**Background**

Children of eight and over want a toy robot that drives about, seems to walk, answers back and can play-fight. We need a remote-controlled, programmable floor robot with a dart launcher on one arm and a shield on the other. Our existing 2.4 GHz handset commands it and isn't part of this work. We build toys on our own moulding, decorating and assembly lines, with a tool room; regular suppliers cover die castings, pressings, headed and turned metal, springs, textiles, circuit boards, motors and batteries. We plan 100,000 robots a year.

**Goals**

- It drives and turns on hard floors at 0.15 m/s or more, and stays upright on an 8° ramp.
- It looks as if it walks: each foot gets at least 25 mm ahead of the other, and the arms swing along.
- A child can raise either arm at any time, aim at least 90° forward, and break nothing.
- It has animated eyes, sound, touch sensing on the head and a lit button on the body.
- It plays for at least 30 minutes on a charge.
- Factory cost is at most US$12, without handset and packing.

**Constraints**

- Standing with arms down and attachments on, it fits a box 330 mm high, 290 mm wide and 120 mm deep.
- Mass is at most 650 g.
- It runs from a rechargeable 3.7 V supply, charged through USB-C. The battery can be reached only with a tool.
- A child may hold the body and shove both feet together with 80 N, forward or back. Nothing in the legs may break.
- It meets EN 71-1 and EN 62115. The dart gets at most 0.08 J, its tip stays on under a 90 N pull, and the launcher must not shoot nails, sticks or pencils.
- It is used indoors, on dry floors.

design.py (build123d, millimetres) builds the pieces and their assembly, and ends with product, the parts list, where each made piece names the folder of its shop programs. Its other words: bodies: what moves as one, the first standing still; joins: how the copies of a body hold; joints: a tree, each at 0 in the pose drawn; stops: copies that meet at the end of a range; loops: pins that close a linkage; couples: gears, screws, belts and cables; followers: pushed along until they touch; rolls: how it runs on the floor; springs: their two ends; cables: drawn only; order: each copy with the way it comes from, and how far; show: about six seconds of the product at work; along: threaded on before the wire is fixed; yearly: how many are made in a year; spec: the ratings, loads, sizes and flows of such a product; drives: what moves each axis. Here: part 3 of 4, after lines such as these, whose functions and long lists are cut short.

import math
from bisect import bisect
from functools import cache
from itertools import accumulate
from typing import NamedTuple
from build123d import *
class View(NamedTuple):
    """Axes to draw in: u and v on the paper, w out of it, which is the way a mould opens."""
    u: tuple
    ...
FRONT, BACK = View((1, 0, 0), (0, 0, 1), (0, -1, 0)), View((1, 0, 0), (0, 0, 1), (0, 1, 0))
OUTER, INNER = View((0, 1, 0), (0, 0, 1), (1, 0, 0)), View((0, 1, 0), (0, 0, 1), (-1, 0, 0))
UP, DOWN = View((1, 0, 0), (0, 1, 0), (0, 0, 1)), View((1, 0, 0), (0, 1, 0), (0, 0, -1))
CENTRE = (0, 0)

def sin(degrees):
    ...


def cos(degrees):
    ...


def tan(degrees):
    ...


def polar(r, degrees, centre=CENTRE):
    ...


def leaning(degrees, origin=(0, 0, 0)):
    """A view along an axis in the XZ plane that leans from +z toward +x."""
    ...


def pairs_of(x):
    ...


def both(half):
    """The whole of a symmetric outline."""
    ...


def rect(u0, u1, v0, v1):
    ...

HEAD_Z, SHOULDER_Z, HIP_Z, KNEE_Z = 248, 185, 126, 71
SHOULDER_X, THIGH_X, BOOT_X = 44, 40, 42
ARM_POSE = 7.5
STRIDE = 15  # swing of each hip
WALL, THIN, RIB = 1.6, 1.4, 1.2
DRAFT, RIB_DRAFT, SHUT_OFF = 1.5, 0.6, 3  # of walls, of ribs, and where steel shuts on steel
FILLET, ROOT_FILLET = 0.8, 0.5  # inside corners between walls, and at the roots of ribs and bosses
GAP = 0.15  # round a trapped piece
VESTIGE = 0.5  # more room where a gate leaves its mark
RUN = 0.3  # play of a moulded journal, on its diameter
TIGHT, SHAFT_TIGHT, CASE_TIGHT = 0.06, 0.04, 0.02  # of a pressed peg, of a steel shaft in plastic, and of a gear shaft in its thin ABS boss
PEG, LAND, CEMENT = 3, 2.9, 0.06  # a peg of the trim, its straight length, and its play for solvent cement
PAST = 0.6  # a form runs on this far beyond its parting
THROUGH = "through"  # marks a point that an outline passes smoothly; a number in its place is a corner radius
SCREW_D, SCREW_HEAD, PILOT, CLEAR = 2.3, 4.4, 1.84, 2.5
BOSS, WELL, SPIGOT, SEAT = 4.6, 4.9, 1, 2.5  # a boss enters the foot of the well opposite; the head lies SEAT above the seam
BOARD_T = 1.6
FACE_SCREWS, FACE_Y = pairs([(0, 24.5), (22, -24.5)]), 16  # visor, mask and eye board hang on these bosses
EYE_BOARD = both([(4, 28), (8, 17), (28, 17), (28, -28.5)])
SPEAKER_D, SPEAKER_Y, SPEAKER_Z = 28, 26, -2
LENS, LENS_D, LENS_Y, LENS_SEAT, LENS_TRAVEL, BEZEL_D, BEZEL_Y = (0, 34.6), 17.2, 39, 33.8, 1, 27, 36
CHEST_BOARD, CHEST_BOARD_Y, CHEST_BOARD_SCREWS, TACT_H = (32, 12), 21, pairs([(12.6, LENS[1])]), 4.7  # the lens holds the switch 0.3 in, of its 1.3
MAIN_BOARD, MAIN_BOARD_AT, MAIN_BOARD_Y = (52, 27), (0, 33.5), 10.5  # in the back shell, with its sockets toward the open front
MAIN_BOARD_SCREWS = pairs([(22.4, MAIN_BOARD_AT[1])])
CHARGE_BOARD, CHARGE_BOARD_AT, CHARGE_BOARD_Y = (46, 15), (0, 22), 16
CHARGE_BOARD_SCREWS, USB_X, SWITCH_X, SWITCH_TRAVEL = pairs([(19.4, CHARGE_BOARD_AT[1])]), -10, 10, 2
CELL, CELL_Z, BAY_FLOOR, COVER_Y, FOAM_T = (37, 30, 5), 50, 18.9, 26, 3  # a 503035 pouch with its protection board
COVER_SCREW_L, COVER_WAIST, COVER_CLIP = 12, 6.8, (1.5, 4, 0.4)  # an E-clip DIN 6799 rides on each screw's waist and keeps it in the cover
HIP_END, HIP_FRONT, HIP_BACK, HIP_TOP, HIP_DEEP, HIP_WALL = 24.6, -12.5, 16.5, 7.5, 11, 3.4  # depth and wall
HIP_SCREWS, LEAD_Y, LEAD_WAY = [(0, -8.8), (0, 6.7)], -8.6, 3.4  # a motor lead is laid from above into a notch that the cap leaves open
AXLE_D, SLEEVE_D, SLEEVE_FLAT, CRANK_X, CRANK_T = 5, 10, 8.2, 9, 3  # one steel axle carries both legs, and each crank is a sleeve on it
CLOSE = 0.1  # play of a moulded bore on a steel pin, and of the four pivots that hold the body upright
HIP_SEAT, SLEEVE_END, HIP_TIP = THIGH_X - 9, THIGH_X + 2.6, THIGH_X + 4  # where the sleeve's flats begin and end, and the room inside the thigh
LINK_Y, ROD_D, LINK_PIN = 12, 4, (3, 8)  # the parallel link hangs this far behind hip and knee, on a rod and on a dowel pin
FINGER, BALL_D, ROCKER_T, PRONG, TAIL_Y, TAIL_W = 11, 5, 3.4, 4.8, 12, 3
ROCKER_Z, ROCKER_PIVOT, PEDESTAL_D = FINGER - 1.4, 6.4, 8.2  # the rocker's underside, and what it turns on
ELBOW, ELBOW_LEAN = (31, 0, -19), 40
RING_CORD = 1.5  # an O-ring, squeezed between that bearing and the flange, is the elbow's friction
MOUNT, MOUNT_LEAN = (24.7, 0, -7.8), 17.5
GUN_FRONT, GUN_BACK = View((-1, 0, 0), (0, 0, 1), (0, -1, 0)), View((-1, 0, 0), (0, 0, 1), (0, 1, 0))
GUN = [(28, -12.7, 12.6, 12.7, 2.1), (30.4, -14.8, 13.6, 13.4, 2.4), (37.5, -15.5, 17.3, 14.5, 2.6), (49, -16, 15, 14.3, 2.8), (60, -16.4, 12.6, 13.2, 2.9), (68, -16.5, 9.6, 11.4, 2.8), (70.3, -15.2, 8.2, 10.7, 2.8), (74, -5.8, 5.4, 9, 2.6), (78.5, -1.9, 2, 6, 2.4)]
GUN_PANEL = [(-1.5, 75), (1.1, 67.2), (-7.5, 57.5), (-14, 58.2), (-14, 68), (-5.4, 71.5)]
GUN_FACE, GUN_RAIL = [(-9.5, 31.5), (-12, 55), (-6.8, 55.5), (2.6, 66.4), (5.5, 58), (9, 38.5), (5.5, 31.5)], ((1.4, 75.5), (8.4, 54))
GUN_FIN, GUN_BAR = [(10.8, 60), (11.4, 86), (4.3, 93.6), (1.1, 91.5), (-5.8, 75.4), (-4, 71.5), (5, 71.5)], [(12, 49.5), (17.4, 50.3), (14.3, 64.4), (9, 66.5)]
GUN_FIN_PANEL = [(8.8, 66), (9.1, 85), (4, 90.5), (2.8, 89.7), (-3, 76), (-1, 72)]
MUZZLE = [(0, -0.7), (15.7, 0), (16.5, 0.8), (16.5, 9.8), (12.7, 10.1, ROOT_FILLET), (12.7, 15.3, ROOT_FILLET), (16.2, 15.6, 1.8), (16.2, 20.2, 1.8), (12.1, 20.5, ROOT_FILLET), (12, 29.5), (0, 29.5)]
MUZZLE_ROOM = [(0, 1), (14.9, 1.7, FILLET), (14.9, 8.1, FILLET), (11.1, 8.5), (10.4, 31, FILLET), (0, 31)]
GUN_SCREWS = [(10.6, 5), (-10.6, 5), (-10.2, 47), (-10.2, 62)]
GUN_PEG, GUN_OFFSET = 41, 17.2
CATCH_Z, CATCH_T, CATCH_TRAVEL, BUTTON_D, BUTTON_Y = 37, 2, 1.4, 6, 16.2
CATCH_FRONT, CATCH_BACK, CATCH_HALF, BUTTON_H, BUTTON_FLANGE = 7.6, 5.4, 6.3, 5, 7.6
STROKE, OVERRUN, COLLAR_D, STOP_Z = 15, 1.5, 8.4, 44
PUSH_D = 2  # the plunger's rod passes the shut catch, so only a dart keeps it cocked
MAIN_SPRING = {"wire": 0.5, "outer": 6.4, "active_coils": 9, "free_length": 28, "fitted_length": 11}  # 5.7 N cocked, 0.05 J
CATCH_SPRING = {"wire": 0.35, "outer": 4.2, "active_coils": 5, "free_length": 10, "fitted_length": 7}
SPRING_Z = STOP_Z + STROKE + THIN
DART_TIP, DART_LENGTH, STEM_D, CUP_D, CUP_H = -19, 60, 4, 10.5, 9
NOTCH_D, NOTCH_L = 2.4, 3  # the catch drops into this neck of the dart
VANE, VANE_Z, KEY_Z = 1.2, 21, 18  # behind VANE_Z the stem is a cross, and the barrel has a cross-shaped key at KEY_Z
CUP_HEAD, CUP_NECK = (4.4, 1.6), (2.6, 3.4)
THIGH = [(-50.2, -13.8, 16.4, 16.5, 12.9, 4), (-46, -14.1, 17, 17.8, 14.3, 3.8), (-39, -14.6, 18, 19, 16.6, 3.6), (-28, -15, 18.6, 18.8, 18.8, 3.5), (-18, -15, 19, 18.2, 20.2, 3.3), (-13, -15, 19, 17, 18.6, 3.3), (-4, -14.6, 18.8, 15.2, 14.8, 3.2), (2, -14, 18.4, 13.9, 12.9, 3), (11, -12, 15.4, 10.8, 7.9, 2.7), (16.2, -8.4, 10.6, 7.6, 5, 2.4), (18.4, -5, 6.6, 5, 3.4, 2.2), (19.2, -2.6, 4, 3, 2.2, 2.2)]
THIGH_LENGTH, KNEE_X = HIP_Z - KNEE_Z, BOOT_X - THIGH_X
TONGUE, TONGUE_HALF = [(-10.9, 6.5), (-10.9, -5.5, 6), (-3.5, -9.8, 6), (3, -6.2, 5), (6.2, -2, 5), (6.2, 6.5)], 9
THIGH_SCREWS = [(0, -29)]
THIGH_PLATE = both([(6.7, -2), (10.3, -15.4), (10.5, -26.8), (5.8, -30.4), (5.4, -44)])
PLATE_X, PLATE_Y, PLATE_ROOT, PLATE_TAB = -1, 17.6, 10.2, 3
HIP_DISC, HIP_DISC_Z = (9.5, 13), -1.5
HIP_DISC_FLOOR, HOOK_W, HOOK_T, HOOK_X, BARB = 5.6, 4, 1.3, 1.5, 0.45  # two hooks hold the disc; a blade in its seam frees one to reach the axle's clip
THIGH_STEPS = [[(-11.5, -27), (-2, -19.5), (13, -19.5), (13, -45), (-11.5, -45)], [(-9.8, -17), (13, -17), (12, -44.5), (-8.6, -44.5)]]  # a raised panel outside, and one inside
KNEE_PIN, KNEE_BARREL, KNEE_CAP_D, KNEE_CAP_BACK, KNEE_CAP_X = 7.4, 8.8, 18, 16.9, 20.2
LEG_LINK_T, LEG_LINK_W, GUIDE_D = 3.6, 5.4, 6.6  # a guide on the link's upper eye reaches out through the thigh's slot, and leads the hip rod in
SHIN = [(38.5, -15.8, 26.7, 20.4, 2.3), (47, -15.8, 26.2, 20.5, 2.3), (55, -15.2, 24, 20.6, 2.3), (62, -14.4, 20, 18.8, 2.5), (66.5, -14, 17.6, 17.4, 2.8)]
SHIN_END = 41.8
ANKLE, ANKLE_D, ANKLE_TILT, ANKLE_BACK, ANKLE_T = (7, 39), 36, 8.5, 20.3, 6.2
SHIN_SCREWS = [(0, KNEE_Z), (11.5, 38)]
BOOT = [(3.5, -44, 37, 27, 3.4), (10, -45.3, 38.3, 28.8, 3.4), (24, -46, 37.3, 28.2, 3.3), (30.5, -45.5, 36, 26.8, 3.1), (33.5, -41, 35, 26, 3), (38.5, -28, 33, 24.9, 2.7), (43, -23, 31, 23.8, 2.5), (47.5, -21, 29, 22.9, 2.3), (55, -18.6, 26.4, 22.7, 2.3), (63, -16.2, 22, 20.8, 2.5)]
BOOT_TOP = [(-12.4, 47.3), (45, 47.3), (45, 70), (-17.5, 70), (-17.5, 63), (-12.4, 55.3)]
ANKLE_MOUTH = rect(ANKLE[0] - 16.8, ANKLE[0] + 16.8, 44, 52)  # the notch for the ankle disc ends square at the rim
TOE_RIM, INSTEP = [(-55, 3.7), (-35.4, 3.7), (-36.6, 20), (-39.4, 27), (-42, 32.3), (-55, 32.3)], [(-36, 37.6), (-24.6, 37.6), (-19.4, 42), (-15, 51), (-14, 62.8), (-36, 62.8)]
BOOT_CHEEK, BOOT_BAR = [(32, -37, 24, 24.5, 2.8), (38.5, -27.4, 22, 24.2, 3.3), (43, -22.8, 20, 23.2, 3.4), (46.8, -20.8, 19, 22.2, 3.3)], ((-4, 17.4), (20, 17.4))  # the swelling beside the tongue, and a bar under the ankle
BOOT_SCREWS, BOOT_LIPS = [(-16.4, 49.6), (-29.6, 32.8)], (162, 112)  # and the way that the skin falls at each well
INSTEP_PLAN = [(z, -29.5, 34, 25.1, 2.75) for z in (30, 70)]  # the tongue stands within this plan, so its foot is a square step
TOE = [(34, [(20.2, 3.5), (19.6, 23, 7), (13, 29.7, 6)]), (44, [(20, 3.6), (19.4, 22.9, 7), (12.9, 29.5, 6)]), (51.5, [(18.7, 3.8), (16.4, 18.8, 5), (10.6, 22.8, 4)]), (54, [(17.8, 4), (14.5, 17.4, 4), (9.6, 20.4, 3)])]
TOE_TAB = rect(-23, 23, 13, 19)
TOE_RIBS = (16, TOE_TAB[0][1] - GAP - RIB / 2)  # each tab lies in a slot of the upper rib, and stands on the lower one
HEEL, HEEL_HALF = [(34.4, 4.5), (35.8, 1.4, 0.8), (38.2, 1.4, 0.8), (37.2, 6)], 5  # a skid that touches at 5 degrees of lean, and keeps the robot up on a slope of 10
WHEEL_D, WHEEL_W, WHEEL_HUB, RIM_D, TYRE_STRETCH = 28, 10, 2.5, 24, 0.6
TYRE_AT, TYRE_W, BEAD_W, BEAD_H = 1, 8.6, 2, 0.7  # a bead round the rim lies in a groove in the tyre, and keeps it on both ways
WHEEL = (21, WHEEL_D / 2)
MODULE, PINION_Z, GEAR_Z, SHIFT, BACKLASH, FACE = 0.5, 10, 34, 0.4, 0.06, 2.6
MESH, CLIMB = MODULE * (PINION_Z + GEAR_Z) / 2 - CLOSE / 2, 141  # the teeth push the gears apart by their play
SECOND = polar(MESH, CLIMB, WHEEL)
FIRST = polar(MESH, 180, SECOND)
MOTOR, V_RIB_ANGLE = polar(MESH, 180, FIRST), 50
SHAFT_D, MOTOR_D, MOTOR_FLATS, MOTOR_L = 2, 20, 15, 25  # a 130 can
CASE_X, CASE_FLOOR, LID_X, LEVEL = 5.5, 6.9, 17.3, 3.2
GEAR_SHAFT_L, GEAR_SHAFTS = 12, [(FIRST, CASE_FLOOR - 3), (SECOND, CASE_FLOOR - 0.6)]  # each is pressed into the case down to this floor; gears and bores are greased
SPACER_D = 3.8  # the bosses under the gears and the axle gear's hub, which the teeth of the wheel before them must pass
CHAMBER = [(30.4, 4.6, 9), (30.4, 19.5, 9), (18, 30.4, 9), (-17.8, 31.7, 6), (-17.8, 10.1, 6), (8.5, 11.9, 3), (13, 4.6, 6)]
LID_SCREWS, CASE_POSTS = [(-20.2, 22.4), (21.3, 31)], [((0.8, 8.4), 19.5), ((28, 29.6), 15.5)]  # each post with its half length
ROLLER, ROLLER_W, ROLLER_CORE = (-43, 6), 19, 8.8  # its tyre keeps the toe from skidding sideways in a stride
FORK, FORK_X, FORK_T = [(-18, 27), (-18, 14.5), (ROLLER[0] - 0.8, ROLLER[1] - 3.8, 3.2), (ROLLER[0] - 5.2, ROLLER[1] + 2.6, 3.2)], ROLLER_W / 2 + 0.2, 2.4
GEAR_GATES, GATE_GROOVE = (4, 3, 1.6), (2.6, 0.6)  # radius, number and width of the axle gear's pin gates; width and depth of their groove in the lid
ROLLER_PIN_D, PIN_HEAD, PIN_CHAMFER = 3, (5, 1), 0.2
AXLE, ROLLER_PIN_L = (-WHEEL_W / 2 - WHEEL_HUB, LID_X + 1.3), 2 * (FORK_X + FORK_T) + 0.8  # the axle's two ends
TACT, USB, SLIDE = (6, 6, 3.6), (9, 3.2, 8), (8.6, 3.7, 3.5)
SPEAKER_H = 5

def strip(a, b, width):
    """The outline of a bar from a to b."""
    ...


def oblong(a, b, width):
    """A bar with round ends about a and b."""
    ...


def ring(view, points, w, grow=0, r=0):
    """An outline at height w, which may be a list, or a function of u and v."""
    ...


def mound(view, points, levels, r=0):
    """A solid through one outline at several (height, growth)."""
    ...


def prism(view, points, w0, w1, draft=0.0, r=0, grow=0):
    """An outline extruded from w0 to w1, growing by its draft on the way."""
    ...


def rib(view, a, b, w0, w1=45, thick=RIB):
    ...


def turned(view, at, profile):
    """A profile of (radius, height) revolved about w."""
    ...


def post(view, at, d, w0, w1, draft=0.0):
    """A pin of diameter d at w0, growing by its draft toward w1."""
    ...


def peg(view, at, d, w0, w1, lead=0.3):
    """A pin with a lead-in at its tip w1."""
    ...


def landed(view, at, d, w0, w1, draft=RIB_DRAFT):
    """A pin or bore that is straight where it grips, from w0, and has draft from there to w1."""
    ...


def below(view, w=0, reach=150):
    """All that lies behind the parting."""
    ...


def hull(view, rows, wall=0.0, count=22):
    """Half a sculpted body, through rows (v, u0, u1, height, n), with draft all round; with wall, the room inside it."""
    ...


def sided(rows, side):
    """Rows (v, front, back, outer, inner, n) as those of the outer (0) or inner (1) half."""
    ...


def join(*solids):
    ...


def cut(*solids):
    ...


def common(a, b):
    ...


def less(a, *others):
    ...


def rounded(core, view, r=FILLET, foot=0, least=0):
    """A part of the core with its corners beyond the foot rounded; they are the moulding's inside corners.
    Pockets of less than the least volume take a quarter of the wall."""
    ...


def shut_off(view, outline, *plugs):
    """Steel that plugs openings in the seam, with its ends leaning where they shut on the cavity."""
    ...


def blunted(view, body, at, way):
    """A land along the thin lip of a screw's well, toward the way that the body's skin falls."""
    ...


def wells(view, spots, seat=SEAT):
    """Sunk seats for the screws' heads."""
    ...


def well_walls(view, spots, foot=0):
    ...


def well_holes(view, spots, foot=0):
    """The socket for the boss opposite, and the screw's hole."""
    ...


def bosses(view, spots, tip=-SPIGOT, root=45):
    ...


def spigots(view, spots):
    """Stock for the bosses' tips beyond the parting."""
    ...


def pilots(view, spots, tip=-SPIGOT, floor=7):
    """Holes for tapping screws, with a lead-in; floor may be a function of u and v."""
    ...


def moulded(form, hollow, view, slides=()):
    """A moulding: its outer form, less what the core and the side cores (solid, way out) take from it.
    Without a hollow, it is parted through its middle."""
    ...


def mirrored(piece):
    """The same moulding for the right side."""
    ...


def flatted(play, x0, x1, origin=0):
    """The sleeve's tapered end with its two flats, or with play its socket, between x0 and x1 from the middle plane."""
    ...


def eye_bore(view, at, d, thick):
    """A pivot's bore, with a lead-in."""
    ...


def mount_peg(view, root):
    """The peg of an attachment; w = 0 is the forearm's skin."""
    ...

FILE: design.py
def launcher_half(view, screwed):
    slot, rear, seat = CATCH_T / 2 + 0.25, SPRING_Z + OVERRUN, SPRING_Z + MAIN_SPRING["fitted_length"]
    bore, key, rod, collar, coil = (d / 2 + RUN / 2 for d in (STEM_D, VANE, PUSH_D, COLLAR_D + 0.2, MAIN_SPRING["outer"] + 0.2))
    with BuildPart() as form:
        join(hull(view, GUN, 0, 26), turned(UP, CENTRE, MUZZLE), common(hull(view, GUN, -1.1, 26), prism(view, GUN_PANEL, 2, 20, -DRAFT)))
        join(common(hull(view, GUN, -0.6, 26), prism(view, GUN_FACE, 2, 20, -DRAFT)), common(hull(view, GUN, -1.3, 26), prism(view, strip(*GUN_RAIL, 2.6), 2, 20, -DRAFT)))
        join(less(mound(view, GUN_FIN, [(-PAST, 0), (1.4, -0.05), (2.6, -1.2)], r=1), prism(view, GUN_FIN_PANEL, 2, 3, 20, r=0.8)), mound(view, GUN_BAR, [(-PAST, 0), (3.2, -0.1), (4.3, -1)], r=1.2))
        join(*(common(post(UP, CENTRE, 28.4, 9, 16.5), prism(view, strip((o + 3.2, 9.4), (o - 3.2, 16), 1.6), -PAST, 16, -1)) for o in (-9.6, -4.8, 0, 4.8, 9.6)))
        join(mount_peg(INNER.at(0, GUN_PEG, -GUN_OFFSET), 2.7))
        if screwed:
            cut(*wells(view, GUN_SCREWS))
        else:
            join(post(view, (0, CATCH_Z), BUTTON_D + 2.6, 15.2, 13, 10), *spigots(view, GUN_SCREWS))
    step, r = BUTTON_Y - BUTTON_H + RIB + 0.2, BUTTON_FLANGE / 2 + 0.2
    button = turned(view, (0, CATCH_Z), [(0, -1), (r + 0.15, -1), (r, step), ((BUTTON_D + RUN) / 2 + 0.04, step), ((BUTTON_D + RUN) / 2, BUTTON_Y), (0, BUTTON_Y)])
    with BuildPart() as hollow:
        guide = (CATCH_Z - 3.6, CATCH_Z + 3.6) if screwed else (CATCH_Z - BUTTON_FLANGE / 2 - WALL, STOP_Z)
        blocks = [rect(-CATCH_HALF - 1.5, CATCH_HALF + 1.5, *guide), *([rect(-5, 5, STOP_Z - THIN, STOP_Z)] if screwed else [])]
        ribs = [rib(view, (-12, seat + 0.7), (12, seat + 0.7), -1, thick=THIN), rib(view, (-7, rear + 0.7), (13, rear + 0.7), -1, thick=THIN)]
        ribs += [rib(view, (x, STOP_Z - 1), (x, seat + 0.5), -1) for x in pairs_of(2.6)]  # guides of collar and spring
        body = less(hull(view, GUN, WALL, 26), *(prism(view, block, -1, 20, RIB_DRAFT, grow=-0.01) for block in blocks), *ribs)
        muzzle = less(turned(UP, CENTRE, MUZZLE_ROOM), below(view, -PAST), rib(view, (-13, KEY_Z), (13, KEY_Z), -1))
        join(rounded(body, view, ROOT_FILLET, least=400), rounded(muzzle, view, ROOT_FILLET), below(view))
        cut(*(well_walls if screwed else bosses)(view, GUN_SCREWS))
        if screwed:
            join(*(prism(view, rect(way * 3.7, way * (CATCH_HALF - 0.1), CATCH_Z - slot + 0.2, CATCH_Z + slot - 0.2), 0, 11.5, -RIB_DRAFT) for way in (1, -1)))
        join(prism(view, rect(-coil - 0.3, coil + 0.3, rear - 0.5, seat - 0.12), -1, 2.3, -RIB_DRAFT))  # the spring's guides end in a land
        join(*(well_holes(view, GUN_SCREWS) if screwed else pilots(view, GUN_SCREWS, floor=8)))
        join(post(UP, CENTRE, 2 * bore + 0.6, -1, KEY_Z - RIB), *(prism(view, rect(-u, u, KEY_Z - 2, KEY_Z + 2), -1, w) for u, w in ((bore, key), (key, bore))))
        join(turned(UP, CENTRE, [(0, KEY_Z + RIB), (bore + 0.3, KEY_Z + RIB), (bore + 0.3, 31), (bore, 33), (bore, STOP_Z - THIN), (rod, STOP_Z - THIN + 0.04), (rod, STOP_Z + 0.02), (collar, STOP_Z + 0.04), (collar, rear - 0.06), (coil, rear - 0.04), (coil, seat - 0.1), (0, seat - 0.04)]))
        join(prism(view, rect(-CATCH_HALF - 0.2, CATCH_HALF + 0.2, CATCH_Z - slot, CATCH_Z + slot), -1, CATCH_BACK + CATCH_TRAVEL if screwed else CATCH_FRONT, -RIB_DRAFT))
        join(post(view, (0, CATCH_Z), CATCH_SPRING["outer"] + 0.4, CATCH_BACK + CATCH_SPRING["fitted_length"], 0, RIB_DRAFT) if screwed else button)
    return moulded(form, hollow, view)


@cache
def make_launcher_front():
    return launcher_half(GUN_FRONT, False)


@cache
def make_launcher_back():
    return launcher_half(GUN_BACK, True)


def split_round(profile):
    """A round moulding that is parted through its axis."""
    with BuildPart() as form:
        join(turned(UP, CENTRE, profile))
    return moulded(form, None, FRONT)


@cache
def make_plunger():
    """The catch has no hold on its thin rod."""
    nose, r, c = DART_TIP + DART_LENGTH, PUSH_D / 2, COLLAR_D / 2
    return split_round([(0, nose), (r - 0.2, nose), (r, nose + 0.2), (r, STOP_Z + STROKE), (c, STOP_Z + STROKE), (c, SPRING_Z), (2.4, SPRING_Z), (2.4, SPRING_Z + 3), (1.6, SPRING_Z + 3.6), (0, SPRING_Z + 3.6)])


@cache
def make_catch():
    eye = STEM_D + 0.5
    with BuildPart() as form:
        join(prism(UP, rect(-CATCH_HALF, CATCH_HALF, -CATCH_FRONT, CATCH_BACK), -CATCH_T / 2 - PAST, CATCH_T / 2, r=0.5), prism(UP, rect(-1.3, 1.3, 0.8 - BUTTON_Y + RIB, CATCH_BACK + 2), -CATCH_T / 2 - 1, CATCH_T / 2, r=0.3))
    with BuildPart() as hollow:
        join(below(UP, -CATCH_T / 2), prism(UP, oblong((0, (NOTCH_D + 0.1 - eye) / 2), (0, -CATCH_TRAVEL - 0.2), eye), -2, 2))
    return moulded(form, hollow, UP)


@cache
def make_trigger_button():
    with BuildPart() as form:
        join(turned(UP, CENTRE, [(0, -BUTTON_H - PAST), (BUTTON_FLANGE / 2, -BUTTON_H - PAST), (BUTTON_FLANGE / 2, RIB - BUTTON_H), (BUTTON_D / 2, RIB - BUTTON_H), (BUTTON_D / 2 - 0.06, 0, 0.8), (0, 0)]))
        cut(prism(UP, rect(-BUTTON_D, BUTTON_D, -0.3, 0.3), -0.3, 1))
    with BuildPart() as hollow:
        join(below(UP, -BUTTON_H), prism(UP, rect(-1.3, 1.3, -CATCH_T / 2, CATCH_T / 2), -BUTTON_H - 1, -0.8 - RIB, grow=-TIGHT / 2))
    return moulded(form, hollow, UP)


@cache
def make_dart_stem():
    """Four vanes with a neck for the catch, and a pointed tail that pushes the catch aside."""
    r, neck = STEM_D / 2, CATCH_Z + CATCH_T / 2 - DART_TIP
    head, waist, root = CUP_HEAD[0] / 2, CUP_NECK[0] / 2, CUP_H - CUP_NECK[1]
    with BuildPart() as form:
        join(turned(UP, CENTRE, [(0, root - CUP_HEAD[1]), (head, root - CUP_HEAD[1], 0.8), (head, root), (waist, root), (waist, CUP_H), (3.2, CUP_H), (3.2, CUP_H + 1.2), (r, CUP_H + 1.3),
                                 (r, neck - NOTCH_L - 0.8), (NOTCH_D / 2, neck - NOTCH_L), (NOTCH_D / 2, neck), (r, neck), (r, neck + 0.7), (0.8, DART_LENGTH), (0, DART_LENGTH)]))
        cut(*(prism(UP, rect(a * VANE / 2, a * STEM_D, b * VANE / 2, b * STEM_D), VANE_Z, DART_LENGTH + 1) for a in (1, -1) for b in (1, -1)))
    return moulded(form, None, FRONT)


@cache
def make_dart_cup():
    with BuildPart() as form:
        join(turned(UP, CENTRE, [(0, -PAST), (CUP_D / 2, -PAST), (CUP_D / 2, 0.7), (3.4, 2.6, 1.5), (3.25, CUP_H), (0, CUP_H)]))
        cut(make_dart_stem())
    with BuildPart() as hollow:
        join(below(UP), turned(UP, CENTRE, [(0, -1), (CUP_D / 2 - 0.8, -1), (CUP_D / 2 - 0.8, 0), (2.2, 1.6, THROUGH), (0, 2)]))
    return moulded(form, hollow, UP)


def arc_slot(radius, middle, half, width):
    """The outline of a slot that follows a circle about the origin."""
    out, (a, b) = [], (middle - half, middle + half)
    for r, (s, e), way in ((radius + width / 2, (a, b), 1), (radius - width / 2, (b, a), -1)):
        out += [polar(r, s), (*polar(r, middle), THROUGH), polar(r, e), *((*polar(width / 2, e + 90 * (1 - way) + 45 * k, polar(radius, e)), THROUGH) for k in (1, 2, 3))]
    return out


def oval(size, at=CENTRE, grow=0.0):
    return [(at[0] + (size[0] + grow) * cos(10 + 22.5 * k), at[1] + (size[1] + grow) * sin(10 + 22.5 * k), *([THROUGH] if k % 8 else [])) for k in range(16)]


def at_hook(end, width, inner, outer, middle=0.0):
    """A rectangle at the hip disc's upper (1) or lower (-1) end, from inner to outer beyond its edge."""
    return rect(middle - width / 2, middle + width / 2, HIP_DISC_Z + end * (HIP_DISC[1] + inner), HIP_DISC_Z + end * (HIP_DISC[1] + outer))

def thigh_half(side):
    view, rows, way = (OUTER, INNER)[side], sided(THIGH, side), 1 - 2 * side
    knee, tongue, disc = view.at(v=-THIGH_LENGTH), TONGUE_HALF + way * KNEE_X, (0, HIP_DISC_Z)
    top, bottom = THIGH_PLATE[0][1], THIGH_PLATE[4][1]
    with BuildPart() as form:
        join(hull(view, rows, 0, 26), prism(knee, TONGUE, -PAST, tongue, -RIB_DRAFT), common(hull(view, rows, -0.6, 26), prism(view, THIGH_STEPS[side], 5, 25, -DRAFT)))
        if side:
            join(post(view, CENTRE, 14, THIGH_X - HIP_END - 0.3, 6, DRAFT))
            cut(*wells(view, THIGH_SCREWS), post(view, CENTRE, SLEEVE_D - 0.05, THIGH_X - HIP_SEAT, 20, 0.8), flatted(-TIGHT, HIP_SEAT - 1, THIGH_X + 1, THIGH_X))
            cut(prism(view, arc_slot(LINK_Y, 0, STRIDE, GUIDE_D - 0.1), 4, 20, RIB_DRAFT), prism(view, arc_slot(0.4 - LEAD_Y, 180, STRIDE + 5, 3), 4, 20, RIB_DRAFT))
        else:
            join(*spigots(view, THIGH_SCREWS))
            cut(prism(view, oval(HIP_DISC, disc, GAP), HIP_DISC_FLOOR, 25, 0.8))
    with BuildPart() as hollow:
        join(hull(view, rows, WALL, 26), prism(knee, [*TONGUE[1:-1], (TONGUE[-1][0], 10), (TONGUE[0][0], 10)], -1, tongue - WALL, -RIB_DRAFT, grow=-WALL), below(view))
        cut(*(well_walls if side else bosses)(view, THIGH_SCREWS), post(knee, CENTRE, KNEE_PIN + RUN + 2 * RIB, 0, 20, 1))
        seats = (top + PLATE_TAB - 1.3, SHUT_OFF if side else RIB_DRAFT), (bottom - PLATE_TAB + 1.3, RIB_DRAFT)  # the leads' slot crosses the upper seat of the inner half
        cut(*(prism(view, strip((-20, z), (1.6 - PLATE_ROOT, z), RIB), 0, 25, draft) for z, draft in seats))
        if side:
            cut(post(view, CENTRE, SLEEVE_D + 2 * WALL, 0, 20, RIB_DRAFT))
            join(*well_holes(view, THIGH_SCREWS))
        else:
            cut(prism(view, oval(HIP_DISC, disc, THIN), HIP_TIP - THIGH_X, 25, 0.8), post(view, CENTRE, SLEEVE_D + 2 * WALL, 0, 5, RIB_DRAFT))
            cut(*(prism(view, at_hook(end, HOOK_W + 2, GAP, THIN + 0.1), HOOK_X, 25, 0.8) for end in (1, -1)))
            join(*pilots(view, THIGH_SCREWS, floor=14), flatted(0.04, THIGH_X - 1, SLEEVE_END + 0.05, THIGH_X), eye_bore(view.at(w=SLEEVE_END - THIGH_X), CENTRE, AXLE_D + CLOSE, HIP_DISC_FLOOR + THIGH_X - SLEEVE_END - 0.5))
            join(*(prism(view, at_hook(end, HOOK_W + 0.6, -HOOK_T - 1, GAP + 0.02), 0, HIP_DISC_FLOOR + 1, -RIB_DRAFT, grow=0.05) for end in (1, -1)))
        # the knee's bore, the leads' way out of the tongue, the link's window at the back, and the seat of the front plate
        join(post(knee, CENTRE, KNEE_PIN + CLOSE, tongue + 0.5, -1, RIB_DRAFT), prism(knee, rect(-8.2, -3.6, -12, -5.5), -1, 2.5), prism(knee, rect(7.3, 22, -2, 11.4), LINK_PIN[1] / 2 + 2.2 + way * KNEE_X, -1, SHUT_OFF))
        join(prism(FRONT.at(u=PLATE_X), THIGH_PLATE, PLATE_ROOT - GAP, 25, grow=GAP), prism(FRONT, rect(-3, 3, bottom - PLATE_TAB, top + PLATE_TAB), PLATE_ROOT - GAP, PLATE_ROOT + RIB + GAP, grow=GAP))
    return moulded(form, hollow, view)


@cache
def make_left_thigh_outer():
    return thigh_half(0)


@cache
def make_left_thigh_inner():
    return thigh_half(1)


@cache
def make_right_thigh_outer():
    return mirrored(make_left_thigh_outer())


@cache
def make_right_thigh_inner():
    return mirrored(make_left_thigh_inner())


@cache
def make_thigh_plate():
    top, bottom = THIGH_PLATE[0][1], THIGH_PLATE[4][1]
    crown = lambda wall: turned(UP, (0, 42 - PLATE_Y), [(0, bottom - 5), (40 - wall, bottom - 5), (41.6 - wall, -30), (42 - wall, -18, THROUGH), (41.7 - wall, top - 5), (39 - wall, top + 2), (0, top + 2)])
    with BuildPart() as form:
        join(common(mound(FRONT, THIGH_PLATE, [(PLATE_ROOT - PAST, 0), (PLATE_Y - 2.1, -0.1), (PLATE_Y + 0.5, -2)], r=1), crown(0)))
        join(prism(FRONT, rect(-2, 2, bottom - PLATE_TAB, top + PLATE_TAB), PLATE_ROOT - 1, PLATE_ROOT + RIB))
    with BuildPart() as hollow:
        join(below(FRONT, PLATE_ROOT), rounded(common(prism(FRONT, THIGH_PLATE, PLATE_ROOT - 1, PLATE_Y, -DRAFT, r=WALL + 1.2, grow=-WALL), crown(WALL)), FRONT, foot=PLATE_ROOT))
    return moulded(form, hollow, FRONT)


@cache
def make_left_hip_disc():
    """Covers the hip axle's end."""
    rows, disc = sided(THIGH, 0), (0, HIP_DISC_Z)
    tip, inside = GAP + BARB, hull(OUTER, rows, 0.6, 26)
    with BuildPart() as form:
        join(common(hull(OUTER, rows, -0.8, 26), prism(OUTER, oval(HIP_DISC, disc, 0.03), HIP_DISC_FLOOR - PAST, 25, -1)))
        for end in (1, -1):
            back = [(HOOK_X - 3, -3), (HOOK_X - 3, tip + 0.5), (HOOK_X - 0.1, tip + 0.5), (HOOK_X - 0.1, 0.05), (HIP_DISC_FLOOR + 0.3, -0.03), (HIP_DISC_FLOOR + 0.3, -3)]
            join(prism(BACK, [(x, HIP_DISC_Z + end * (HIP_DISC[1] + z)) for x, z in back], -HOOK_W / 2 - 0.3, HOOK_W / 2 + 0.3))
    with BuildPart() as hollow:
        join(below(OUTER, HIP_DISC_FLOOR), common(inside, prism(OUTER, oval(HIP_DISC, disc, -THIN), HIP_DISC_FLOOR - 1, 25, -1)))
        join(*(common(inside, prism(OUTER, at_hook(end, 2.6, -4.5, 0.6, y), HIP_DISC_FLOOR - 1, 20, -SHUT_OFF)) for end in (1, -1) for y in pairs_of(HOOK_W / 2 + 1.2)))
        steps = [(HOOK_X - 2, -0.65, 0.2, -0.1), (HOOK_X - 0.65, -0.5, 0.15, tip), (HIP_DISC_FLOOR + 0.1, 0, 0, tip + 0.25)]
        cut(*(Solid.make_loft([ring(OUTER, at_hook(end, HOOK_W + wider, thinner - HOOK_T, outer), x) for x, wider, thinner, outer in steps], ruled=True) for end in (1, -1)))
    return moulded(form, hollow, OUTER)


@cache
def make_right_hip_disc():
    return mirrored(make_left_hip_disc())


@cache
def make_leg_link():
    """Runs along y from the knee; its rib and its guide point toward the robot's middle."""
    top, r, mouth = (0, THIGH_LENGTH), (ROD_D + CLOSE) / 2, BOOT_X + LEG_LINK_T / 2 - HIP_END - 0.6
    with BuildPart() as form:
        join(prism(UP, rect(-LEG_LINK_W / 2, LEG_LINK_W / 2, 0, THIGH_LENGTH), -PAST, LEG_LINK_T, -0.5), post(UP, CENTRE, LINK_PIN[0] + 3.6, -PAST, LEG_LINK_T, -0.5), post(UP, top, ROD_D + 3.6, -PAST, LEG_LINK_T, -0.5))
        join(mound(UP, rect(-0.8, 0.8, 13, THIGH_LENGTH), [(LEG_LINK_T - 1, 0.1), (LEG_LINK_T + 2.8, 0)]), post(UP, top, GUIDE_D, LEG_LINK_T - 1, mouth, -0.5))
        cut(turned(UP, top, [(0, -1), (r, -1), (r, LAND), (r + 0.15, mouth - 1.5), (r + 0.75, mouth), (r + 0.75, mouth + 1), (0, mouth + 1)]))
    with BuildPart() as hollow:
        join(below(UP), eye_bore(UP, CENTRE, LINK_PIN[0] + CLOSE, LEG_LINK_T))
    return moulded(form, hollow, UP)


def shin_half(side):
    view, way = (OUTER, INNER)[side], 1 - 2 * side
    disc, knee, eye = leaning(way * (90 - ANKLE_TILT), (way * ANKLE_BACK, *ANKLE)), (0, KNEE_Z), (LINK_Y, KNEE_Z)
    r, cap, top = ANKLE_D / 2, KNEE_CAP_D / 2, SHIN[-1][0]
    key = WELL + 2 * RIB if side else BOSS
    ear = [(cap - 0.5, top - 1.2), (16.4, top - 1.2), (15.2, KNEE_Z + 3.2, 2.8), (cap - 0.5, KNEE_Z + 3.2, 3)]  # holds one end of the leg link's pin
    with BuildPart() as form:
        join(hull(view, SHIN, 0, 10), common(post(view, ANKLE, ANKLE_D + 0.5, -PAST, 35, -RIB_DRAFT), turned(disc, CENTRE, [(0, -30), (r + 6, -30), (r + 2, ANKLE_T - 4.6), (r - 3, ANKLE_T), (r - 4.4, ANKLE_T), (r - 5, ANKLE_T - 0.7), (0, ANKLE_T - 0.7)])))
        join(prism(disc, strip(polar(r - 4.7, 90 - way * 45), polar(r - 4.7, 270 - way * 45), 2.4), ANKLE_T - 1.2, ANKLE_T - 0.1, -12))
        join(turned(view, knee, [(0, -SPIGOT - 0.5), (cap + 0.2, -SPIGOT - 0.5), (cap, KNEE_CAP_BACK + 1), (cap - 3.2, KNEE_CAP_X), (cap - 4.6, KNEE_CAP_X), (cap - 5, KNEE_CAP_X - 0.6), (0, KNEE_CAP_X - 0.6)]))
        join(prism(view, ear, -PAST, LINK_PIN[1] / 2 + THIN, -DRAFT))
        cut(post(view, BOOT_SCREWS[0], key + 0.2, -SPIGOT, 20, RIB_DRAFT))  # the boot's upper screw boss keys the shin against turning
        cut(*wells(view, SHIN_SCREWS)) if side else join(*spigots(view, SHIN_SCREWS[1:]))
    with BuildPart() as hollow:
        join(hull(view, SHIN, WALL, 10), below(view), common(post(view, ANKLE, ANKLE_D - 2 * WALL + 0.4, -1, 35, -RIB_DRAFT), turned(disc, CENTRE, [(0, -30), (r + 6, -30), (r + 1, ANKLE_T - 6), (r - 4, ANKLE_T - 0.7 - WALL), (0, ANKLE_T - 0.7 - WALL)])))
        join(common(prism(view, rect(-20, 31, 17, SHIN_END), -1, 30, -SHUT_OFF), below(disc, 0, 60)))
        join(common(prism(view, oblong(knee, (0, KNEE_Z + 30), KNEE_CAP_D + 0.1), KNEE_CAP_BACK, -1, SHUT_OFF), prism(view, rect(-15, 15, top - 0.5, KNEE_Z + 30), KNEE_CAP_BACK + 1, -2, RIB_DRAFT)))
        join(prism(view, rect(TONGUE[0][0] - RUN, 7.9, top - 5, top + 1), TONGUE_HALF + RUN, -1, SHUT_OFF), prism(view, rect(7, 17, top - 0.3, KNEE_Z + 4), -1, LEG_LINK_T / 2 + 0.2))
        cut(turned(view, knee, [(0, 0), (KNEE_PIN / 2 - 0.35, 0), (KNEE_PIN / 2 - 0.1, 0.25), (KNEE_PIN / 2, TONGUE_HALF + 0.2), (KNEE_BARREL / 2 - 0.1, TONGUE_HALF + 0.2), (KNEE_BARREL / 2, KNEE_CAP_BACK + 0.5), (0, KNEE_CAP_BACK + 0.5)]))
        cut(rib(view, (LINK_Y, top - 7), (LINK_Y, top - 0.6), 0, 20))
        join(post(view, eye, LINK_PIN[0], -1, LINK_PIN[1] / 2 + 0.1))
        cut(prism(view, rect(-2.8, 2.8, top - 1, KNEE_Z - 3), TONGUE_HALF + RUN + 0.1, KNEE_CAP_BACK + 0.4, RIB_DRAFT))
        cut(*(well_walls(view, SHIN_SCREWS[1:]) if side else [*bosses(view, SHIN_SCREWS[1:]), post(view, knee, BOSS, -SPIGOT, 1)]), post(view, BOOT_SCREWS[0], key + 2 * WALL, 0, 20, RIB_DRAFT))
        join(*(well_holes(view, SHIN_SCREWS) if side else pilots(view, SHIN_SCREWS, floor=14)))
    return moulded(form, hollow, view)


@cache
def make_left_shin_outer():
    return shin_half(0)


@cache
def make_left_shin_inner():
    return shin_half(1)


@cache
def make_right_shin_outer():
    return mirrored(make_left_shin_outer())


@cache
def make_right_shin_inner():
    return mirrored(make_left_shin_inner())


def boot_half(side):
    view, (root, toe) = (OUTER, INNER)[side], TOE[0]
    screwed = CASE_POSTS[1 - side:]  # the inner half is screwed to both of the gear case's posts, the outer one at the heel
    with BuildPart() as form:
        rim, tongue, bar = (common(hull(view, BOOT, -proud, 34), prism(view, outline, -PAST / 2, 35, -DRAFT)) for outline, proud in ((TOE_RIM, 1.1), (INSTEP, 0.8), (oblong(*BOOT_BAR, 2.4), 0.8)))
        join(hull(view, BOOT, 0, 34), rim, common(tongue, hull(view, INSTEP_PLAN, 0, 2)), bar)
        join(prism(view, HEEL, -PAST / 2, HEEL_HALF, -DRAFT), hull(view.at(w=0.1), BOOT_CHEEK, 0, 10))
        cut(prism(view, BOOT_TOP, -2, 35, RIB_DRAFT), *(wells(view, [p], half + SEAT - SPIGOT)[0] for p, half in screwed))
        cut(*wells(view, BOOT_SCREWS), *(blunted(view, form.part, p, way) for p, way in zip(BOOT_SCREWS, BOOT_LIPS))) if side else join(*spigots(view, BOOT_SCREWS))
    with BuildPart() as hollow:
        join(*shut_off(view, rect(-60, 60, 0, BOOT[-1][0] - WALL - 0.2), hull(view, BOOT, WALL, 34)), hull(view.at(w=0.1), BOOT_CHEEK, WALL, 10), below(view))
        cut(*(well_walls if side else bosses)(view, BOOT_SCREWS), *(well_walls(view, [p], half - SPIGOT)[0] for p, half in CASE_POSTS), *(rib(view, (-50, z), (1.6 - root, z), 16) for z in TOE_RIBS))
        join(*(well_holes(view, BOOT_SCREWS) if side else pilots(view, BOOT_SCREWS, floor=6.4)), *(well_holes(view, [p], half - SPIGOT)[0] for p, half in CASE_POSTS))
        join(*(post(view, p, 3.4, half - 0.5, 26.4, -RIB_DRAFT) for p, half in CASE_POSTS[:1 - side]))
        # ways for the ankle disc, the wheel and the toe cap
        join(common(post(view, ANKLE, ANKLE_D + 0.9, -1, 35, -RIB_DRAFT), below(UP, ANKLE_MOUTH[0][1] + 2)), prism(view, ANKLE_MOUTH, 26, -1, SHUT_OFF))
        join(prism(view, rect(WHEEL[0] - 12, WHEEL[0] + 12, 0, 7), WHEEL_W / 2 + 2, -1, SHUT_OFF), prism(view, rect(WHEEL[0] - 10.2, WHEEL[0] + 8.8, 1.5, 6.3), LID_X + 1.8, -2, SHUT_OFF))
        join(*shut_off(view, rect(-50, 0, 1, 40), prism(FRONT, both([(toe[0][0], 0), *toe[1:], (0, toe[-1][1] + 0.2)]), root - GAP, 60, grow=GAP)))
        join(prism(view, rect(-40, GAP - root, 1.5, 6), toe[0][0] - 0.5, -1, SHUT_OFF), prism(FRONT, TOE_TAB, root - GAP, root + THIN + GAP, grow=GAP))
    return moulded(form, hollow, view)


@cache
def make_left_boot_outer():
    return boot_half(0)


@cache
def make_left_boot_inner():
    return boot_half(1)


@cache
def make_right_boot_outer():
    return mirrored(make_left_boot_outer())


@cache
def make_right_boot_inner():
    return mirrored(make_left_boot_inner())


@cache
def make_toe_cap():
    root, nose = TOE[0][0], TOE[-1][0]
    body = lambda wall: Solid.make_loft([ring(FRONT, both(outline), y - PAST * (y == root) - wall * (0.4 if y < nose else 1), -wall) for y, outline in TOE], ruled=True)
    with BuildPart() as form:
        join(body(0), prism(FRONT, [(x - math.copysign(VESTIGE, x), z) for x, z in TOE_TAB], root - 1, root + THIN))
        cut(prism(FRONT, rect(-7, 7, 2, 16), nose - 0.6, nose + 1, 20, r=0.8))
        join(prism(FRONT, rect(-4.4, 4.4, 4.3, 12.4), nose - 1, nose - 0.2, -15))
    with BuildPart() as hollow:
        join(below(FRONT, root), body(WALL), prism(FRONT, rect(-FORK_X - FORK_T - 1.8, FORK_X + FORK_T + 1.8, 1, 6.8), 7 - ROLLER[0], root - 1, SHUT_OFF))
    return moulded(form, hollow, FRONT)


def teeth(count, shift):
    """An involute outline of 20 degrees, with its first tooth on +u."""
    pitch = MODULE * count / 2
    base, tip, root = pitch * cos(20), pitch + MODULE * (0.95 + shift), pitch - MODULE * (1.25 - shift)
    involute = lambda r: math.degrees(math.tan(a := math.acos(min(base / r, 1))) - a)
    half = lambda r: math.degrees((MODULE * (math.pi / 2 + 2 * shift * tan(20)) - BACKLASH) / (2 * pitch)) + involute(pitch) - involute(r)
    flank = [(root, ()), ((root + tip) / 2, (THROUGH,)), (tip, ())]
    return [(*polar(r, 360 * k / count + way * half(r)), *mark) for k in range(count) for way in (-1, 1) for r, mark in flank[::-way]]


def gear(steps, bore, hub=0):
    """Steps (teeth, shift, from, to) on one bore; a hub spaces it off the case's floor."""
    with BuildPart() as form:
        join(*(prism(UP, teeth(count, shift), z0 - PAST, z1) for count, shift, z0, z1 in steps))
        if hub:
            join(post(UP, CENTRE, SPACER_D, FACE + hub, FACE - 1, RIB_DRAFT))
            cut(post(UP, CENTRE, SHAFT_D + 0.04, LAND + 0.3, FACE + hub + 1, RIB_DRAFT))
    with BuildPart() as hollow:
        join(below(UP), eye_bore(UP, CENTRE, bore, LAND if hub else steps[-1][3] - 0.8))
    return moulded(form, hollow, UP)


@cache
def make_pinion():
    return gear([(PINION_Z, SHIFT, 0, FACE + 0.2)], SHAFT_D - SHAFT_TIGHT)


@cache
def make_step_gear():
    return gear([(GEAR_Z, -SHIFT, 0, FACE), (PINION_Z, SHIFT, FACE, LEVEL + FACE)], SHAFT_D + CLOSE)


@cache
def make_axle_gear():
    return gear([(GEAR_Z, -SHIFT, 0, FACE)], SHAFT_D - SHAFT_TIGHT, 2 * LEVEL)


def motor_can(view, at, grow, w0, w1, draft=0.0):
    return common(post(view, at, MOTOR_D + 2 * grow, w0, w1, draft), prism(view, rect(at[0] - MOTOR_FLATS / 2, at[0] + MOTOR_FLATS / 2, at[1] - 15, at[1] + 15), w0, w1, draft, grow=grow))


@cache
def make_gear_case():
    """The drive's chassis: gear chamber, motor pocket, two posts for the boot's screws, and a fork for the toe roller, which a side core opens."""
    end, cheek, (y, z) = CASE_X - MOTOR_L, FORK_X + FORK_T, MOTOR
    heel, half_heel = CASE_POSTS[1]
    foot_of_stay = polar(5.3, 250, heel)
    webs = [strip(CASE_POSTS[0][0], (CASE_POSTS[0][0][0], 12), 3), [polar(2, 80, LID_SCREWS[1]), polar(2, 80, heel), polar(2, -10, heel), (29, 22), (20, 24)]]
    stays = [(LID_SCREWS[1], heel), (foot_of_stay, heel)]  # ribs that tie the heel's post to the chamber, and carry the wheel's load
    with BuildPart() as form:
        join(prism(OUTER, CHAMBER, CASE_X, LID_X + 1, RIB_DRAFT, grow=RIB + 0.2), motor_can(OUTER, MOTOR, RIB + 0.05, end - ROOT_FILLET - THIN, CASE_X + 0.5, 0.9), *(prism(OUTER, web, half_heel, CASE_X + 0.01) for web in webs))
        join(*(post(OUTER, p, BOSS + 0.4, CASE_X + 0.02, LID_X + 1, RIB_DRAFT) for p in LID_SCREWS), *(post(OUTER, p, BOSS, -half, CASE_FLOOR + 0.5, 0.8) for p, half in CASE_POSTS), *(post(OUTER, p, BOSS + 0.4, CASE_FLOOR, half + 1) for p, half in CASE_POSTS))
        join(post(OUTER, WHEEL, 4.8, -1, CASE_X + 1, DRAFT), post(OUTER, FIRST, 4.8, GEAR_SHAFTS[0][1] - RIB, CASE_X + 1, DRAFT), prism(OUTER, FORK, -cheek, cheek + 1, RIB_DRAFT))
        cut(*(pilots(OUTER, [p], -half, 13 - half)[0] for p, half in CASE_POSTS), post(OUTER, MOTOR, 10.4, end - 3, end + 1), prism(OUTER, rect(y - 4.5, y + 4.5, z + 2, z + 14), end - 3, end + 2.4, -DRAFT))
        cut(post(OUTER, ROLLER, ROLLER_PIN_D + 0.05, -cheek - 1, 0.5 - FORK_X))
    with BuildPart() as pocket:
        join(rounded(motor_can(OUTER, MOTOR, 0.02, end - ROOT_FILLET - 0.05, CASE_FLOOR + 0.1, 0.75), INNER, ROOT_FILLET, -end))
        cut(post(OUTER, MOTOR, MOTOR_FLATS - 1.6, end, end - 1, DRAFT))  # the can seats on this ring, clear of the rounded corner
        # four V ribs with straight crests fill the draft's gap, and locate the can right up to its pinion end
        for angle in (*pairs_of(V_RIB_ANGLE), *pairs_of(180 - V_RIB_ANGLE)):
            crest = polar(MOTOR_D / 2, angle, MOTOR)
            cut(prism(OUTER, [crest, polar(1, angle - 45, crest), polar(1, angle + 45, crest)], end - 1, CASE_X - 0.3))
    with BuildPart() as hollow:
        join(below(INNER, -CASE_FLOOR))
        chamber = prism(OUTER, CHAMBER, LID_X + 1, CASE_FLOOR, -0.9, grow=0.15)
        cut(prism(OUTER, CHAMBER, LID_X, CASE_FLOOR - 0.5, 0.9, grow=RIB))
        join(rounded(chamber, INNER, foot=-CASE_FLOOR - 1), common(chamber, below(BACK, y + MOTOR_FLATS / 2 + 1)))  # the motor goes in past a square corner
        cut(*bosses(OUTER, LID_SCREWS, LID_X, CASE_FLOOR - 0.5), *(bosses(OUTER, [p], half, CASE_FLOOR - 0.5)[0] for p, half in CASE_POSTS), prism(OUTER, FORK, cheek, CASE_FLOOR - 0.4, RIB_DRAFT, grow=0.1))
        cut(*(rib(OUTER, *stay, half_heel - SPIGOT - 0.5, CASE_FLOOR - 0.5, THIN) for stay in stays))
        cut(*(post(OUTER, p, SPACER_D, CASE_FLOOR + 0.25 + k * LEVEL, CASE_FLOOR - 0.5, RIB_DRAFT) for k, p in ((0, FIRST), (1, SECOND), (0, WHEEL))))
        join(pocket.part, landed(OUTER, WHEEL, SHAFT_D + CLOSE, -1.1, LID_X, 1), post(OUTER, ROLLER, ROLLER_PIN_D - SHAFT_TIGHT, FORK_X - 0.5, cheek + 1))
        join(*(post(OUTER, p, d, floor + up, LID_X, draft) for p, floor in GEAR_SHAFTS for d, up, draft in ((SHAFT_D - CASE_TIGHT, 0, 0), (SHAFT_D + 0.3, LAND, DRAFT))))  # seats of the gear shafts, and their lead-ins
        join(*pilots(OUTER, LID_SCREWS, LID_X, LID_X - 8), *(pilots(OUTER, [p], half, half - 8)[0] for p, half in CASE_POSTS))
    (root, foot), back = FORK[1], ROLLER[0] + ROLLER[1] + 1
    room = prism(OUTER, [(root - 1, 40), (root - 0.7, foot + 1.5), (back, ROLLER[1] + 2.4), (back - 0.3, -9), (-70, -9), (-70, 40)], -cheek, cheek)
    gap = less(common(room, prism(FRONT, rect(-FORK_X, FORK_X, -9, 40), -root, 70, 0.5, grow=-0.2)), prism(FRONT, rect(CASE_X - 0.3, cheek, -9, 45), 10, BOSS / 2 + 0.7 - LID_SCREWS[0][0], -0.5))
    return moulded(form, hollow, INNER, [(rounded(gap, BACK, foot=-60), (0, -1, 0))])


@cache
def make_gear_lid():
    inside, gates, (wide, deep) = LID_X - 0.8, GEAR_GATES[0], GATE_GROOVE
    with BuildPart() as form:
        join(prism(OUTER, CHAMBER, CASE_X - 1, LID_X + RIB, grow=RIB), *(post(OUTER, p, 5.4, LID_X - 1, LID_X + RIB) for p in LID_SCREWS), *(post(OUTER, p, 4.6, LID_X, LID_X + 3.2, -DRAFT) for p in (SECOND, WHEEL)))
        cut(post(OUTER, CASE_POSTS[0][0], BOSS + 0.8, CASE_X - 2, LID_X + 2))
    with BuildPart() as hollow:
        join(below(OUTER, LID_X))
        cut(prism(OUTER, CHAMBER, inside, LID_X + 0.5, grow=-0.05), post(OUTER, FIRST, 3.9, CASE_FLOOR + 0.55 + LEVEL + FACE, LID_X, RIB_DRAFT), *(post(OUTER, polar(7, a, MOTOR), 2.6, CASE_X + 0.05, LID_X, RIB_DRAFT) for a in (145, 215)))
        join(*(post(OUTER, p, SHAFT_D + 0.04, CASE_X, floor + GEAR_SHAFT_L + 0.15) for p, floor in GEAR_SHAFTS))  # blind seats that keep the gear shafts down
        join(turned(OUTER, WHEEL, [(gates - wide / 2 - 0.2, inside - deep), (gates + wide / 2 + 0.2, inside - deep), (gates + wide / 2, inside + deep, 0.3), (gates - wide / 2, inside + deep, 0.3)]))  # the axle gear's gate marks run in this groove
        join(post(OUTER, WHEEL, SHAFT_D + CLOSE, CASE_X, LID_X + 1.6), *(post(OUTER, p, CLEAR, CASE_X, LID_X + 2) for p in LID_SCREWS))
    return moulded(form, hollow, OUTER)


@cache
def make_wheel():
    """A cup, so that the case's bearing reaches under the tread; z = 0 is its open side, and it is parted at the bead."""
    r, bead = RIM_D / 2, TYRE_AT + (TYRE_W - BEAD_W) / 2
    with BuildPart() as form:
        join(turned(UP, CENTRE, [(0, -PAST), (r + BEAD_H, -PAST), (r + BEAD_H, bead + BEAD_W, 0.3), (r + 0.05, bead + BEAD_W), (r - 0.05, WHEEL_W - 0.4), (r - 0.4, WHEEL_W), (2.6, WHEEL_W, FILLET), (2.5, WHEEL_W + WHEEL_HUB), (0, WHEEL_W + WHEEL_HUB)]))
    with BuildPart() as hollow:
        join(less(below(UP, bead), post(UP, CENTRE, RIM_D, 0, bead + 1, RIB_DRAFT)))
        join(turned(UP, CENTRE, [(0, -1), (r - 1.4, -1), (r - 1.6, WHEEL_W - WALL, FILLET), (2.6, WHEEL_W - WALL, FILLET), (2.5, WHEEL_W / 2 + 1.3), (SHAFT_D / 2 + 0.3, WHEEL_W / 2 + 1.3), ((SHAFT_D - SHAFT_TIGHT) / 2, WHEEL_W / 2 + 1.6), ((SHAFT_D - SHAFT_TIGHT) / 2, WHEEL_W + 3), (0, WHEEL_W + 3)]))
    return moulded(form, hollow, UP)


def tyre(outer, rim, width, *grooves):
    with BuildPart() as form:
        join(turned(UP, CENTRE, [(0, -PAST), (outer / 2, -PAST), (outer / 2, width, 0.8), (0, width)]))
    with BuildPart() as hollow:
        join(below(UP), post(UP, CENTRE, rim - TYRE_STRETCH, -1, width + 1), *grooves)
    return moulded(form, hollow, UP)


@cache
def make_tyre():
    """It is stretched alike over the wheel's rim and, in its groove, over the bead."""
    return tyre(WHEEL_D, RIM_D, TYRE_W, post(UP, CENTRE, RIM_D + 2 * BEAD_H - TYRE_STRETCH, (TYRE_W - BEAD_W) / 2, (TYRE_W + BEAD_W) / 2))


@cache
def make_roller_tyre():
    return tyre(2 * ROLLER[1], ROLLER_CORE, ROLLER_W - 2)


@cache
def make_roller():
    """A bush with a flange for its tyre; z = 0 is the flange's face."""
    r = ROLLER_CORE / 2
    with BuildPart() as form:
        join(turned(UP, CENTRE, [(0, -PAST), (r + 0.8, -PAST), (r + 0.8, 1), (r + 0.08, 1), (r - 0.08, ROLLER_W - 0.4), (r - 0.4, ROLLER_W), (0, ROLLER_W)]))
        cut(post(UP, CENTRE, ROLLER_PIN_D + 0.15, ROLLER_W / 2, ROLLER_W + 1, RIB_DRAFT))
    with BuildPart() as hollow:
        join(below(UP), post(UP, CENTRE, ROLLER_PIN_D + 0.15, ROLLER_W / 2 + 0.01, -1, RIB_DRAFT))
    return moulded(form, hollow, UP)


@cache
def make_drive_axle():
    """Knurled under the wheel and under its gear."""
    with BuildPart() as part:
        Cylinder(SHAFT_D / 2, AXLE[1] - AXLE[0], align=(Align.CENTER, Align.CENTER, Align.MIN))
        chamfer(part.edges().filter_by(GeomType.CIRCLE), PIN_CHAMFER)
    return part.part


@cache
def make_roller_pin():
    with BuildPart() as part:
        join(turned(UP, CENTRE, [(0, -PIN_HEAD[1]), (PIN_HEAD[0] / 2, -PIN_HEAD[1], 0.3), (PIN_HEAD[0] / 2, 0), (0, 0)]), peg(UP, CENTRE, ROLLER_PIN_D, 0, ROLLER_PIN_L, PIN_CHAMFER))
    return part.part


def board(outline, holes):
    with BuildPart() as part:
        join(prism(UP, outline, 0, BOARD_T, r=1.5))
        cut(*(post(UP, p, CLEAR + 0.2, -1, 3) for p in holes))
    return part.part


def on_board(size, screws, at):
    """Outline and holes of a rectangular board, about its own middle."""
    return rect(-size[0] / 2, size[0] / 2, -size[1] / 2, size[1] / 2), [(x - at[0], z - at[1]) for x, z in screws]


@cache
def make_eye_board():
    return board(EYE_BOARD, FACE_SCREWS)


@cache
def make_main_board():
    return board(*on_board(MAIN_BOARD, MAIN_BOARD_SCREWS, MAIN_BOARD_AT))


@cache
def make_chest_board():
    return board(*on_board(CHEST_BOARD, CHEST_BOARD_SCREWS, LENS))


@cache
def make_charge_board():
    return board(*on_board(CHARGE_BOARD, CHARGE_BOARD_SCREWS, CHARGE_BOARD_AT))


@cache
def make_spring(outer, wire, length):
    with BuildPart() as part:
        with BuildSketch():
            Circle(outer / 2)
            Circle(outer / 2 - wire, mode=Mode.SUBTRACT)
        extrude(amount=length)
    return part.part


def coil(spring):
    return make_spring(spring["outer"], spring["wire"], spring["fitted_length"])


@cache
def make_screw(length, washer=0, waist=0):
    """A pan-head tapping screw; washer is the diameter of a washer head, waist the length of a captive screw's thin neck."""
    r, head, neck = SCREW_D / 2, SCREW_HEAD / 2, COVER_CLIP[0] / 2
    shank = [(neck, -length), (r, 0.5 - length), (r, -waist), (neck, -waist), (neck, 0)] if waist else [(0.25, -length), (r, 0.8 * SCREW_D - length), (r, 0)]
    brim = [(washer / 2, 0), (washer / 2, 0.5), (head, 0.5)] if washer else [(head, 0)]
    with BuildPart() as part:
        join(turned(UP, CENTRE, [(0, -length), *shank, *brim, (head, 1.1), (1.45, 1.9), (0, 1.9)]))
        cut(prism(UP, rect(-1.1, 1.1, -0.25, 0.25), 0.8, 2), prism(UP, rect(-0.25, 0.25, -1.1, 1.1), 0.9, 2))
    return part.part


@cache
def make_dowel(d, length):
    with BuildPart() as part:
        Cylinder(d / 2, length, align=(Align.CENTER, Align.CENTER, Align.MIN))
        chamfer(part.edges().filter_by(GeomType.CIRCLE), PIN_CHAMFER)
    return part.part


@cache
def make_o_ring(bore):
    with BuildPart() as part:
        Torus((bore + RING_CORD) / 2, RING_CORD / 2)
    return part.part


@cache
def make_motor_can():
    with BuildPart() as part:
        join(motor_can(UP, CENTRE, 0, -MOTOR_L, 0), post(UP, CENTRE, 10, -MOTOR_L - 2, -MOTOR_L + 1), post(UP, CENTRE, 6, -1, 1.6))
        cut(post(UP, CENTRE, SHAFT_D + 0.06, -MOTOR_L - 1, 2))
    return part.part


@cache
def make_motor_shaft():
    with BuildPart() as part:
        join(peg(UP, CENTRE, SHAFT_D, -MOTOR_L - 0.9, 9.5, 0.2))
    return part.part


@cache
def make_cell():
    with BuildPart() as part:
        Box(*CELL, align=(Align.CENTER, Align.CENTER, Align.MIN))
        fillet(part.edges().filter_by(Axis.Y), 1.5)
    return part.part

@cache
def make_speaker():
    """z = 0 is its rim; the magnet points to -z."""
    r = SPEAKER_D / 2
    with BuildPart() as part:
        join(turned(UP, CENTRE, [(0, -SPEAKER_H), (6.5, -SPEAKER_H), (6.5, -2.8), (r, -1.8), (r, 0), (r - 1.5, 0), (4, -1.2), (0, -0.6)]))
    return part.part


@cache
def make_tact_switch():
    with BuildPart() as part:
        Box(*TACT, align=(Align.CENTER, Align.CENTER, Align.MIN))
        cut(post(UP, CENTRE, 3.6, TACT[2] - 1 - LENS_TRAVEL, TACT[2] + 1))
    return part.part


@cache
def make_tact_plunger():
    with BuildPart() as part:
        join(peg(UP, CENTRE, 3.5, TACT[2] - 1, TACT_H, 0.2))
    return part.part


@cache
def make_usb_socket():
    half = (USB[0] - USB[1]) / 2
    with BuildPart() as part:
        join(prism(UP, oblong((-half, 0), (half, 0), USB[1]), 0, USB[2]))
        cut(prism(UP, oblong((-half, 0), (half, 0), 2.56), USB[2] - 6.2, USB[2] + 1))  # USB-C mouth, 8.34 x 2.56
        join(prism(UP, rect(-3.3, 3.3, -0.35, 0.35), 1, USB[2] - 1.5))
    return part.part


@cache
def make_slide_switch():
    with BuildPart() as part:
        Box(*SLIDE, align=(Align.CENTER, Align.CENTER, Align.MIN))
        cut(prism(UP, rect(-0.75 - SWITCH_TRAVEL / 2, 0.75 + SWITCH_TRAVEL / 2, -0.8, 0.8), 1.5, SLIDE[2] + 1))
    return part.part


@cache
def make_switch_knob():
    with BuildPart() as part:
        join(prism(UP, rect(-0.75, 0.75, -0.75, 0.75), 1.5, SLIDE[2] + 6))
    return part.part


def placed(view, at, w, way=1):
    """A place on a view whose z points along w, or against it."""
    return Plane(view(*at, w), view.u, Vector(view.w) * way).location


def sideways(view, s):
    """The view as the right side (s = -1) has it."""
    return View(*((s * x, y, z) for x, y, z in view))


def on_shaft(at, x, turn=0):
    return placed(OUTER, at, x) * Rot(0, 0, turn)


def meshed(turn, line):
    """How a wheel stands that meshes with a pinion standing at turn, along the direction line."""
    return line + 180 + (line - turn) * PINION_Z / GEAR_Z + 180 / GEAR_Z


# Places. Of each pair the first is the robot's left (s = 1), the second its right (s = -1).
SIDES = (1, -1)
head, torso = Pos(0, 0, HEAD_Z), Pos(0, 0, HIP_Z)
thigh = {s: Pos(s * THIGH_X, 0, HIP_Z) for s in SIDES}
foot = {s: Pos(s * BOOT_X, 0, 0) for s in SIDES}
swing = {s: Pos(0, 0, SHOULDER_Z) * Rot(-s * ARM_POSE, 0, 0) for s in SIDES}
shoulder = {s: swing[s] * Pos(s * SHOULDER_X, 0, 0) for s in SIDES}
forearm = {s: shoulder[s] * Pos(s * ELBOW[0], 0, ELBOW[2]) for s in SIDES}
mount = {s: forearm[s] * Pos(s * MOUNT[0], 0, MOUNT[2]) * Rot(0, -s * MOUNT_LEAN, 0) for s in SIDES}
gun = mount[-1] * Pos(-GUN_OFFSET, 0, -GUN_PEG)
charge_board = torso * placed(BACK, CHARGE_BOARD_AT, CHARGE_BOARD_Y)
tact = torso * placed(FRONT, LENS, CHEST_BOARD_Y)
outward, inward = {s: sideways(OUTER, s) for s in SIDES}, {s: sideways(INNER, s) for s in SIDES}
FIRST_TURN = meshed(0, 0)
SECOND_TURN = meshed(FIRST_TURN, 0)
WHEEL_TURN = meshed(SECOND_TURN, CLIMB - 180)
GEARS_X, ROCKER_TOP = CASE_FLOOR + 0.4, ROCKER_Z + ROCKER_T + 0.2
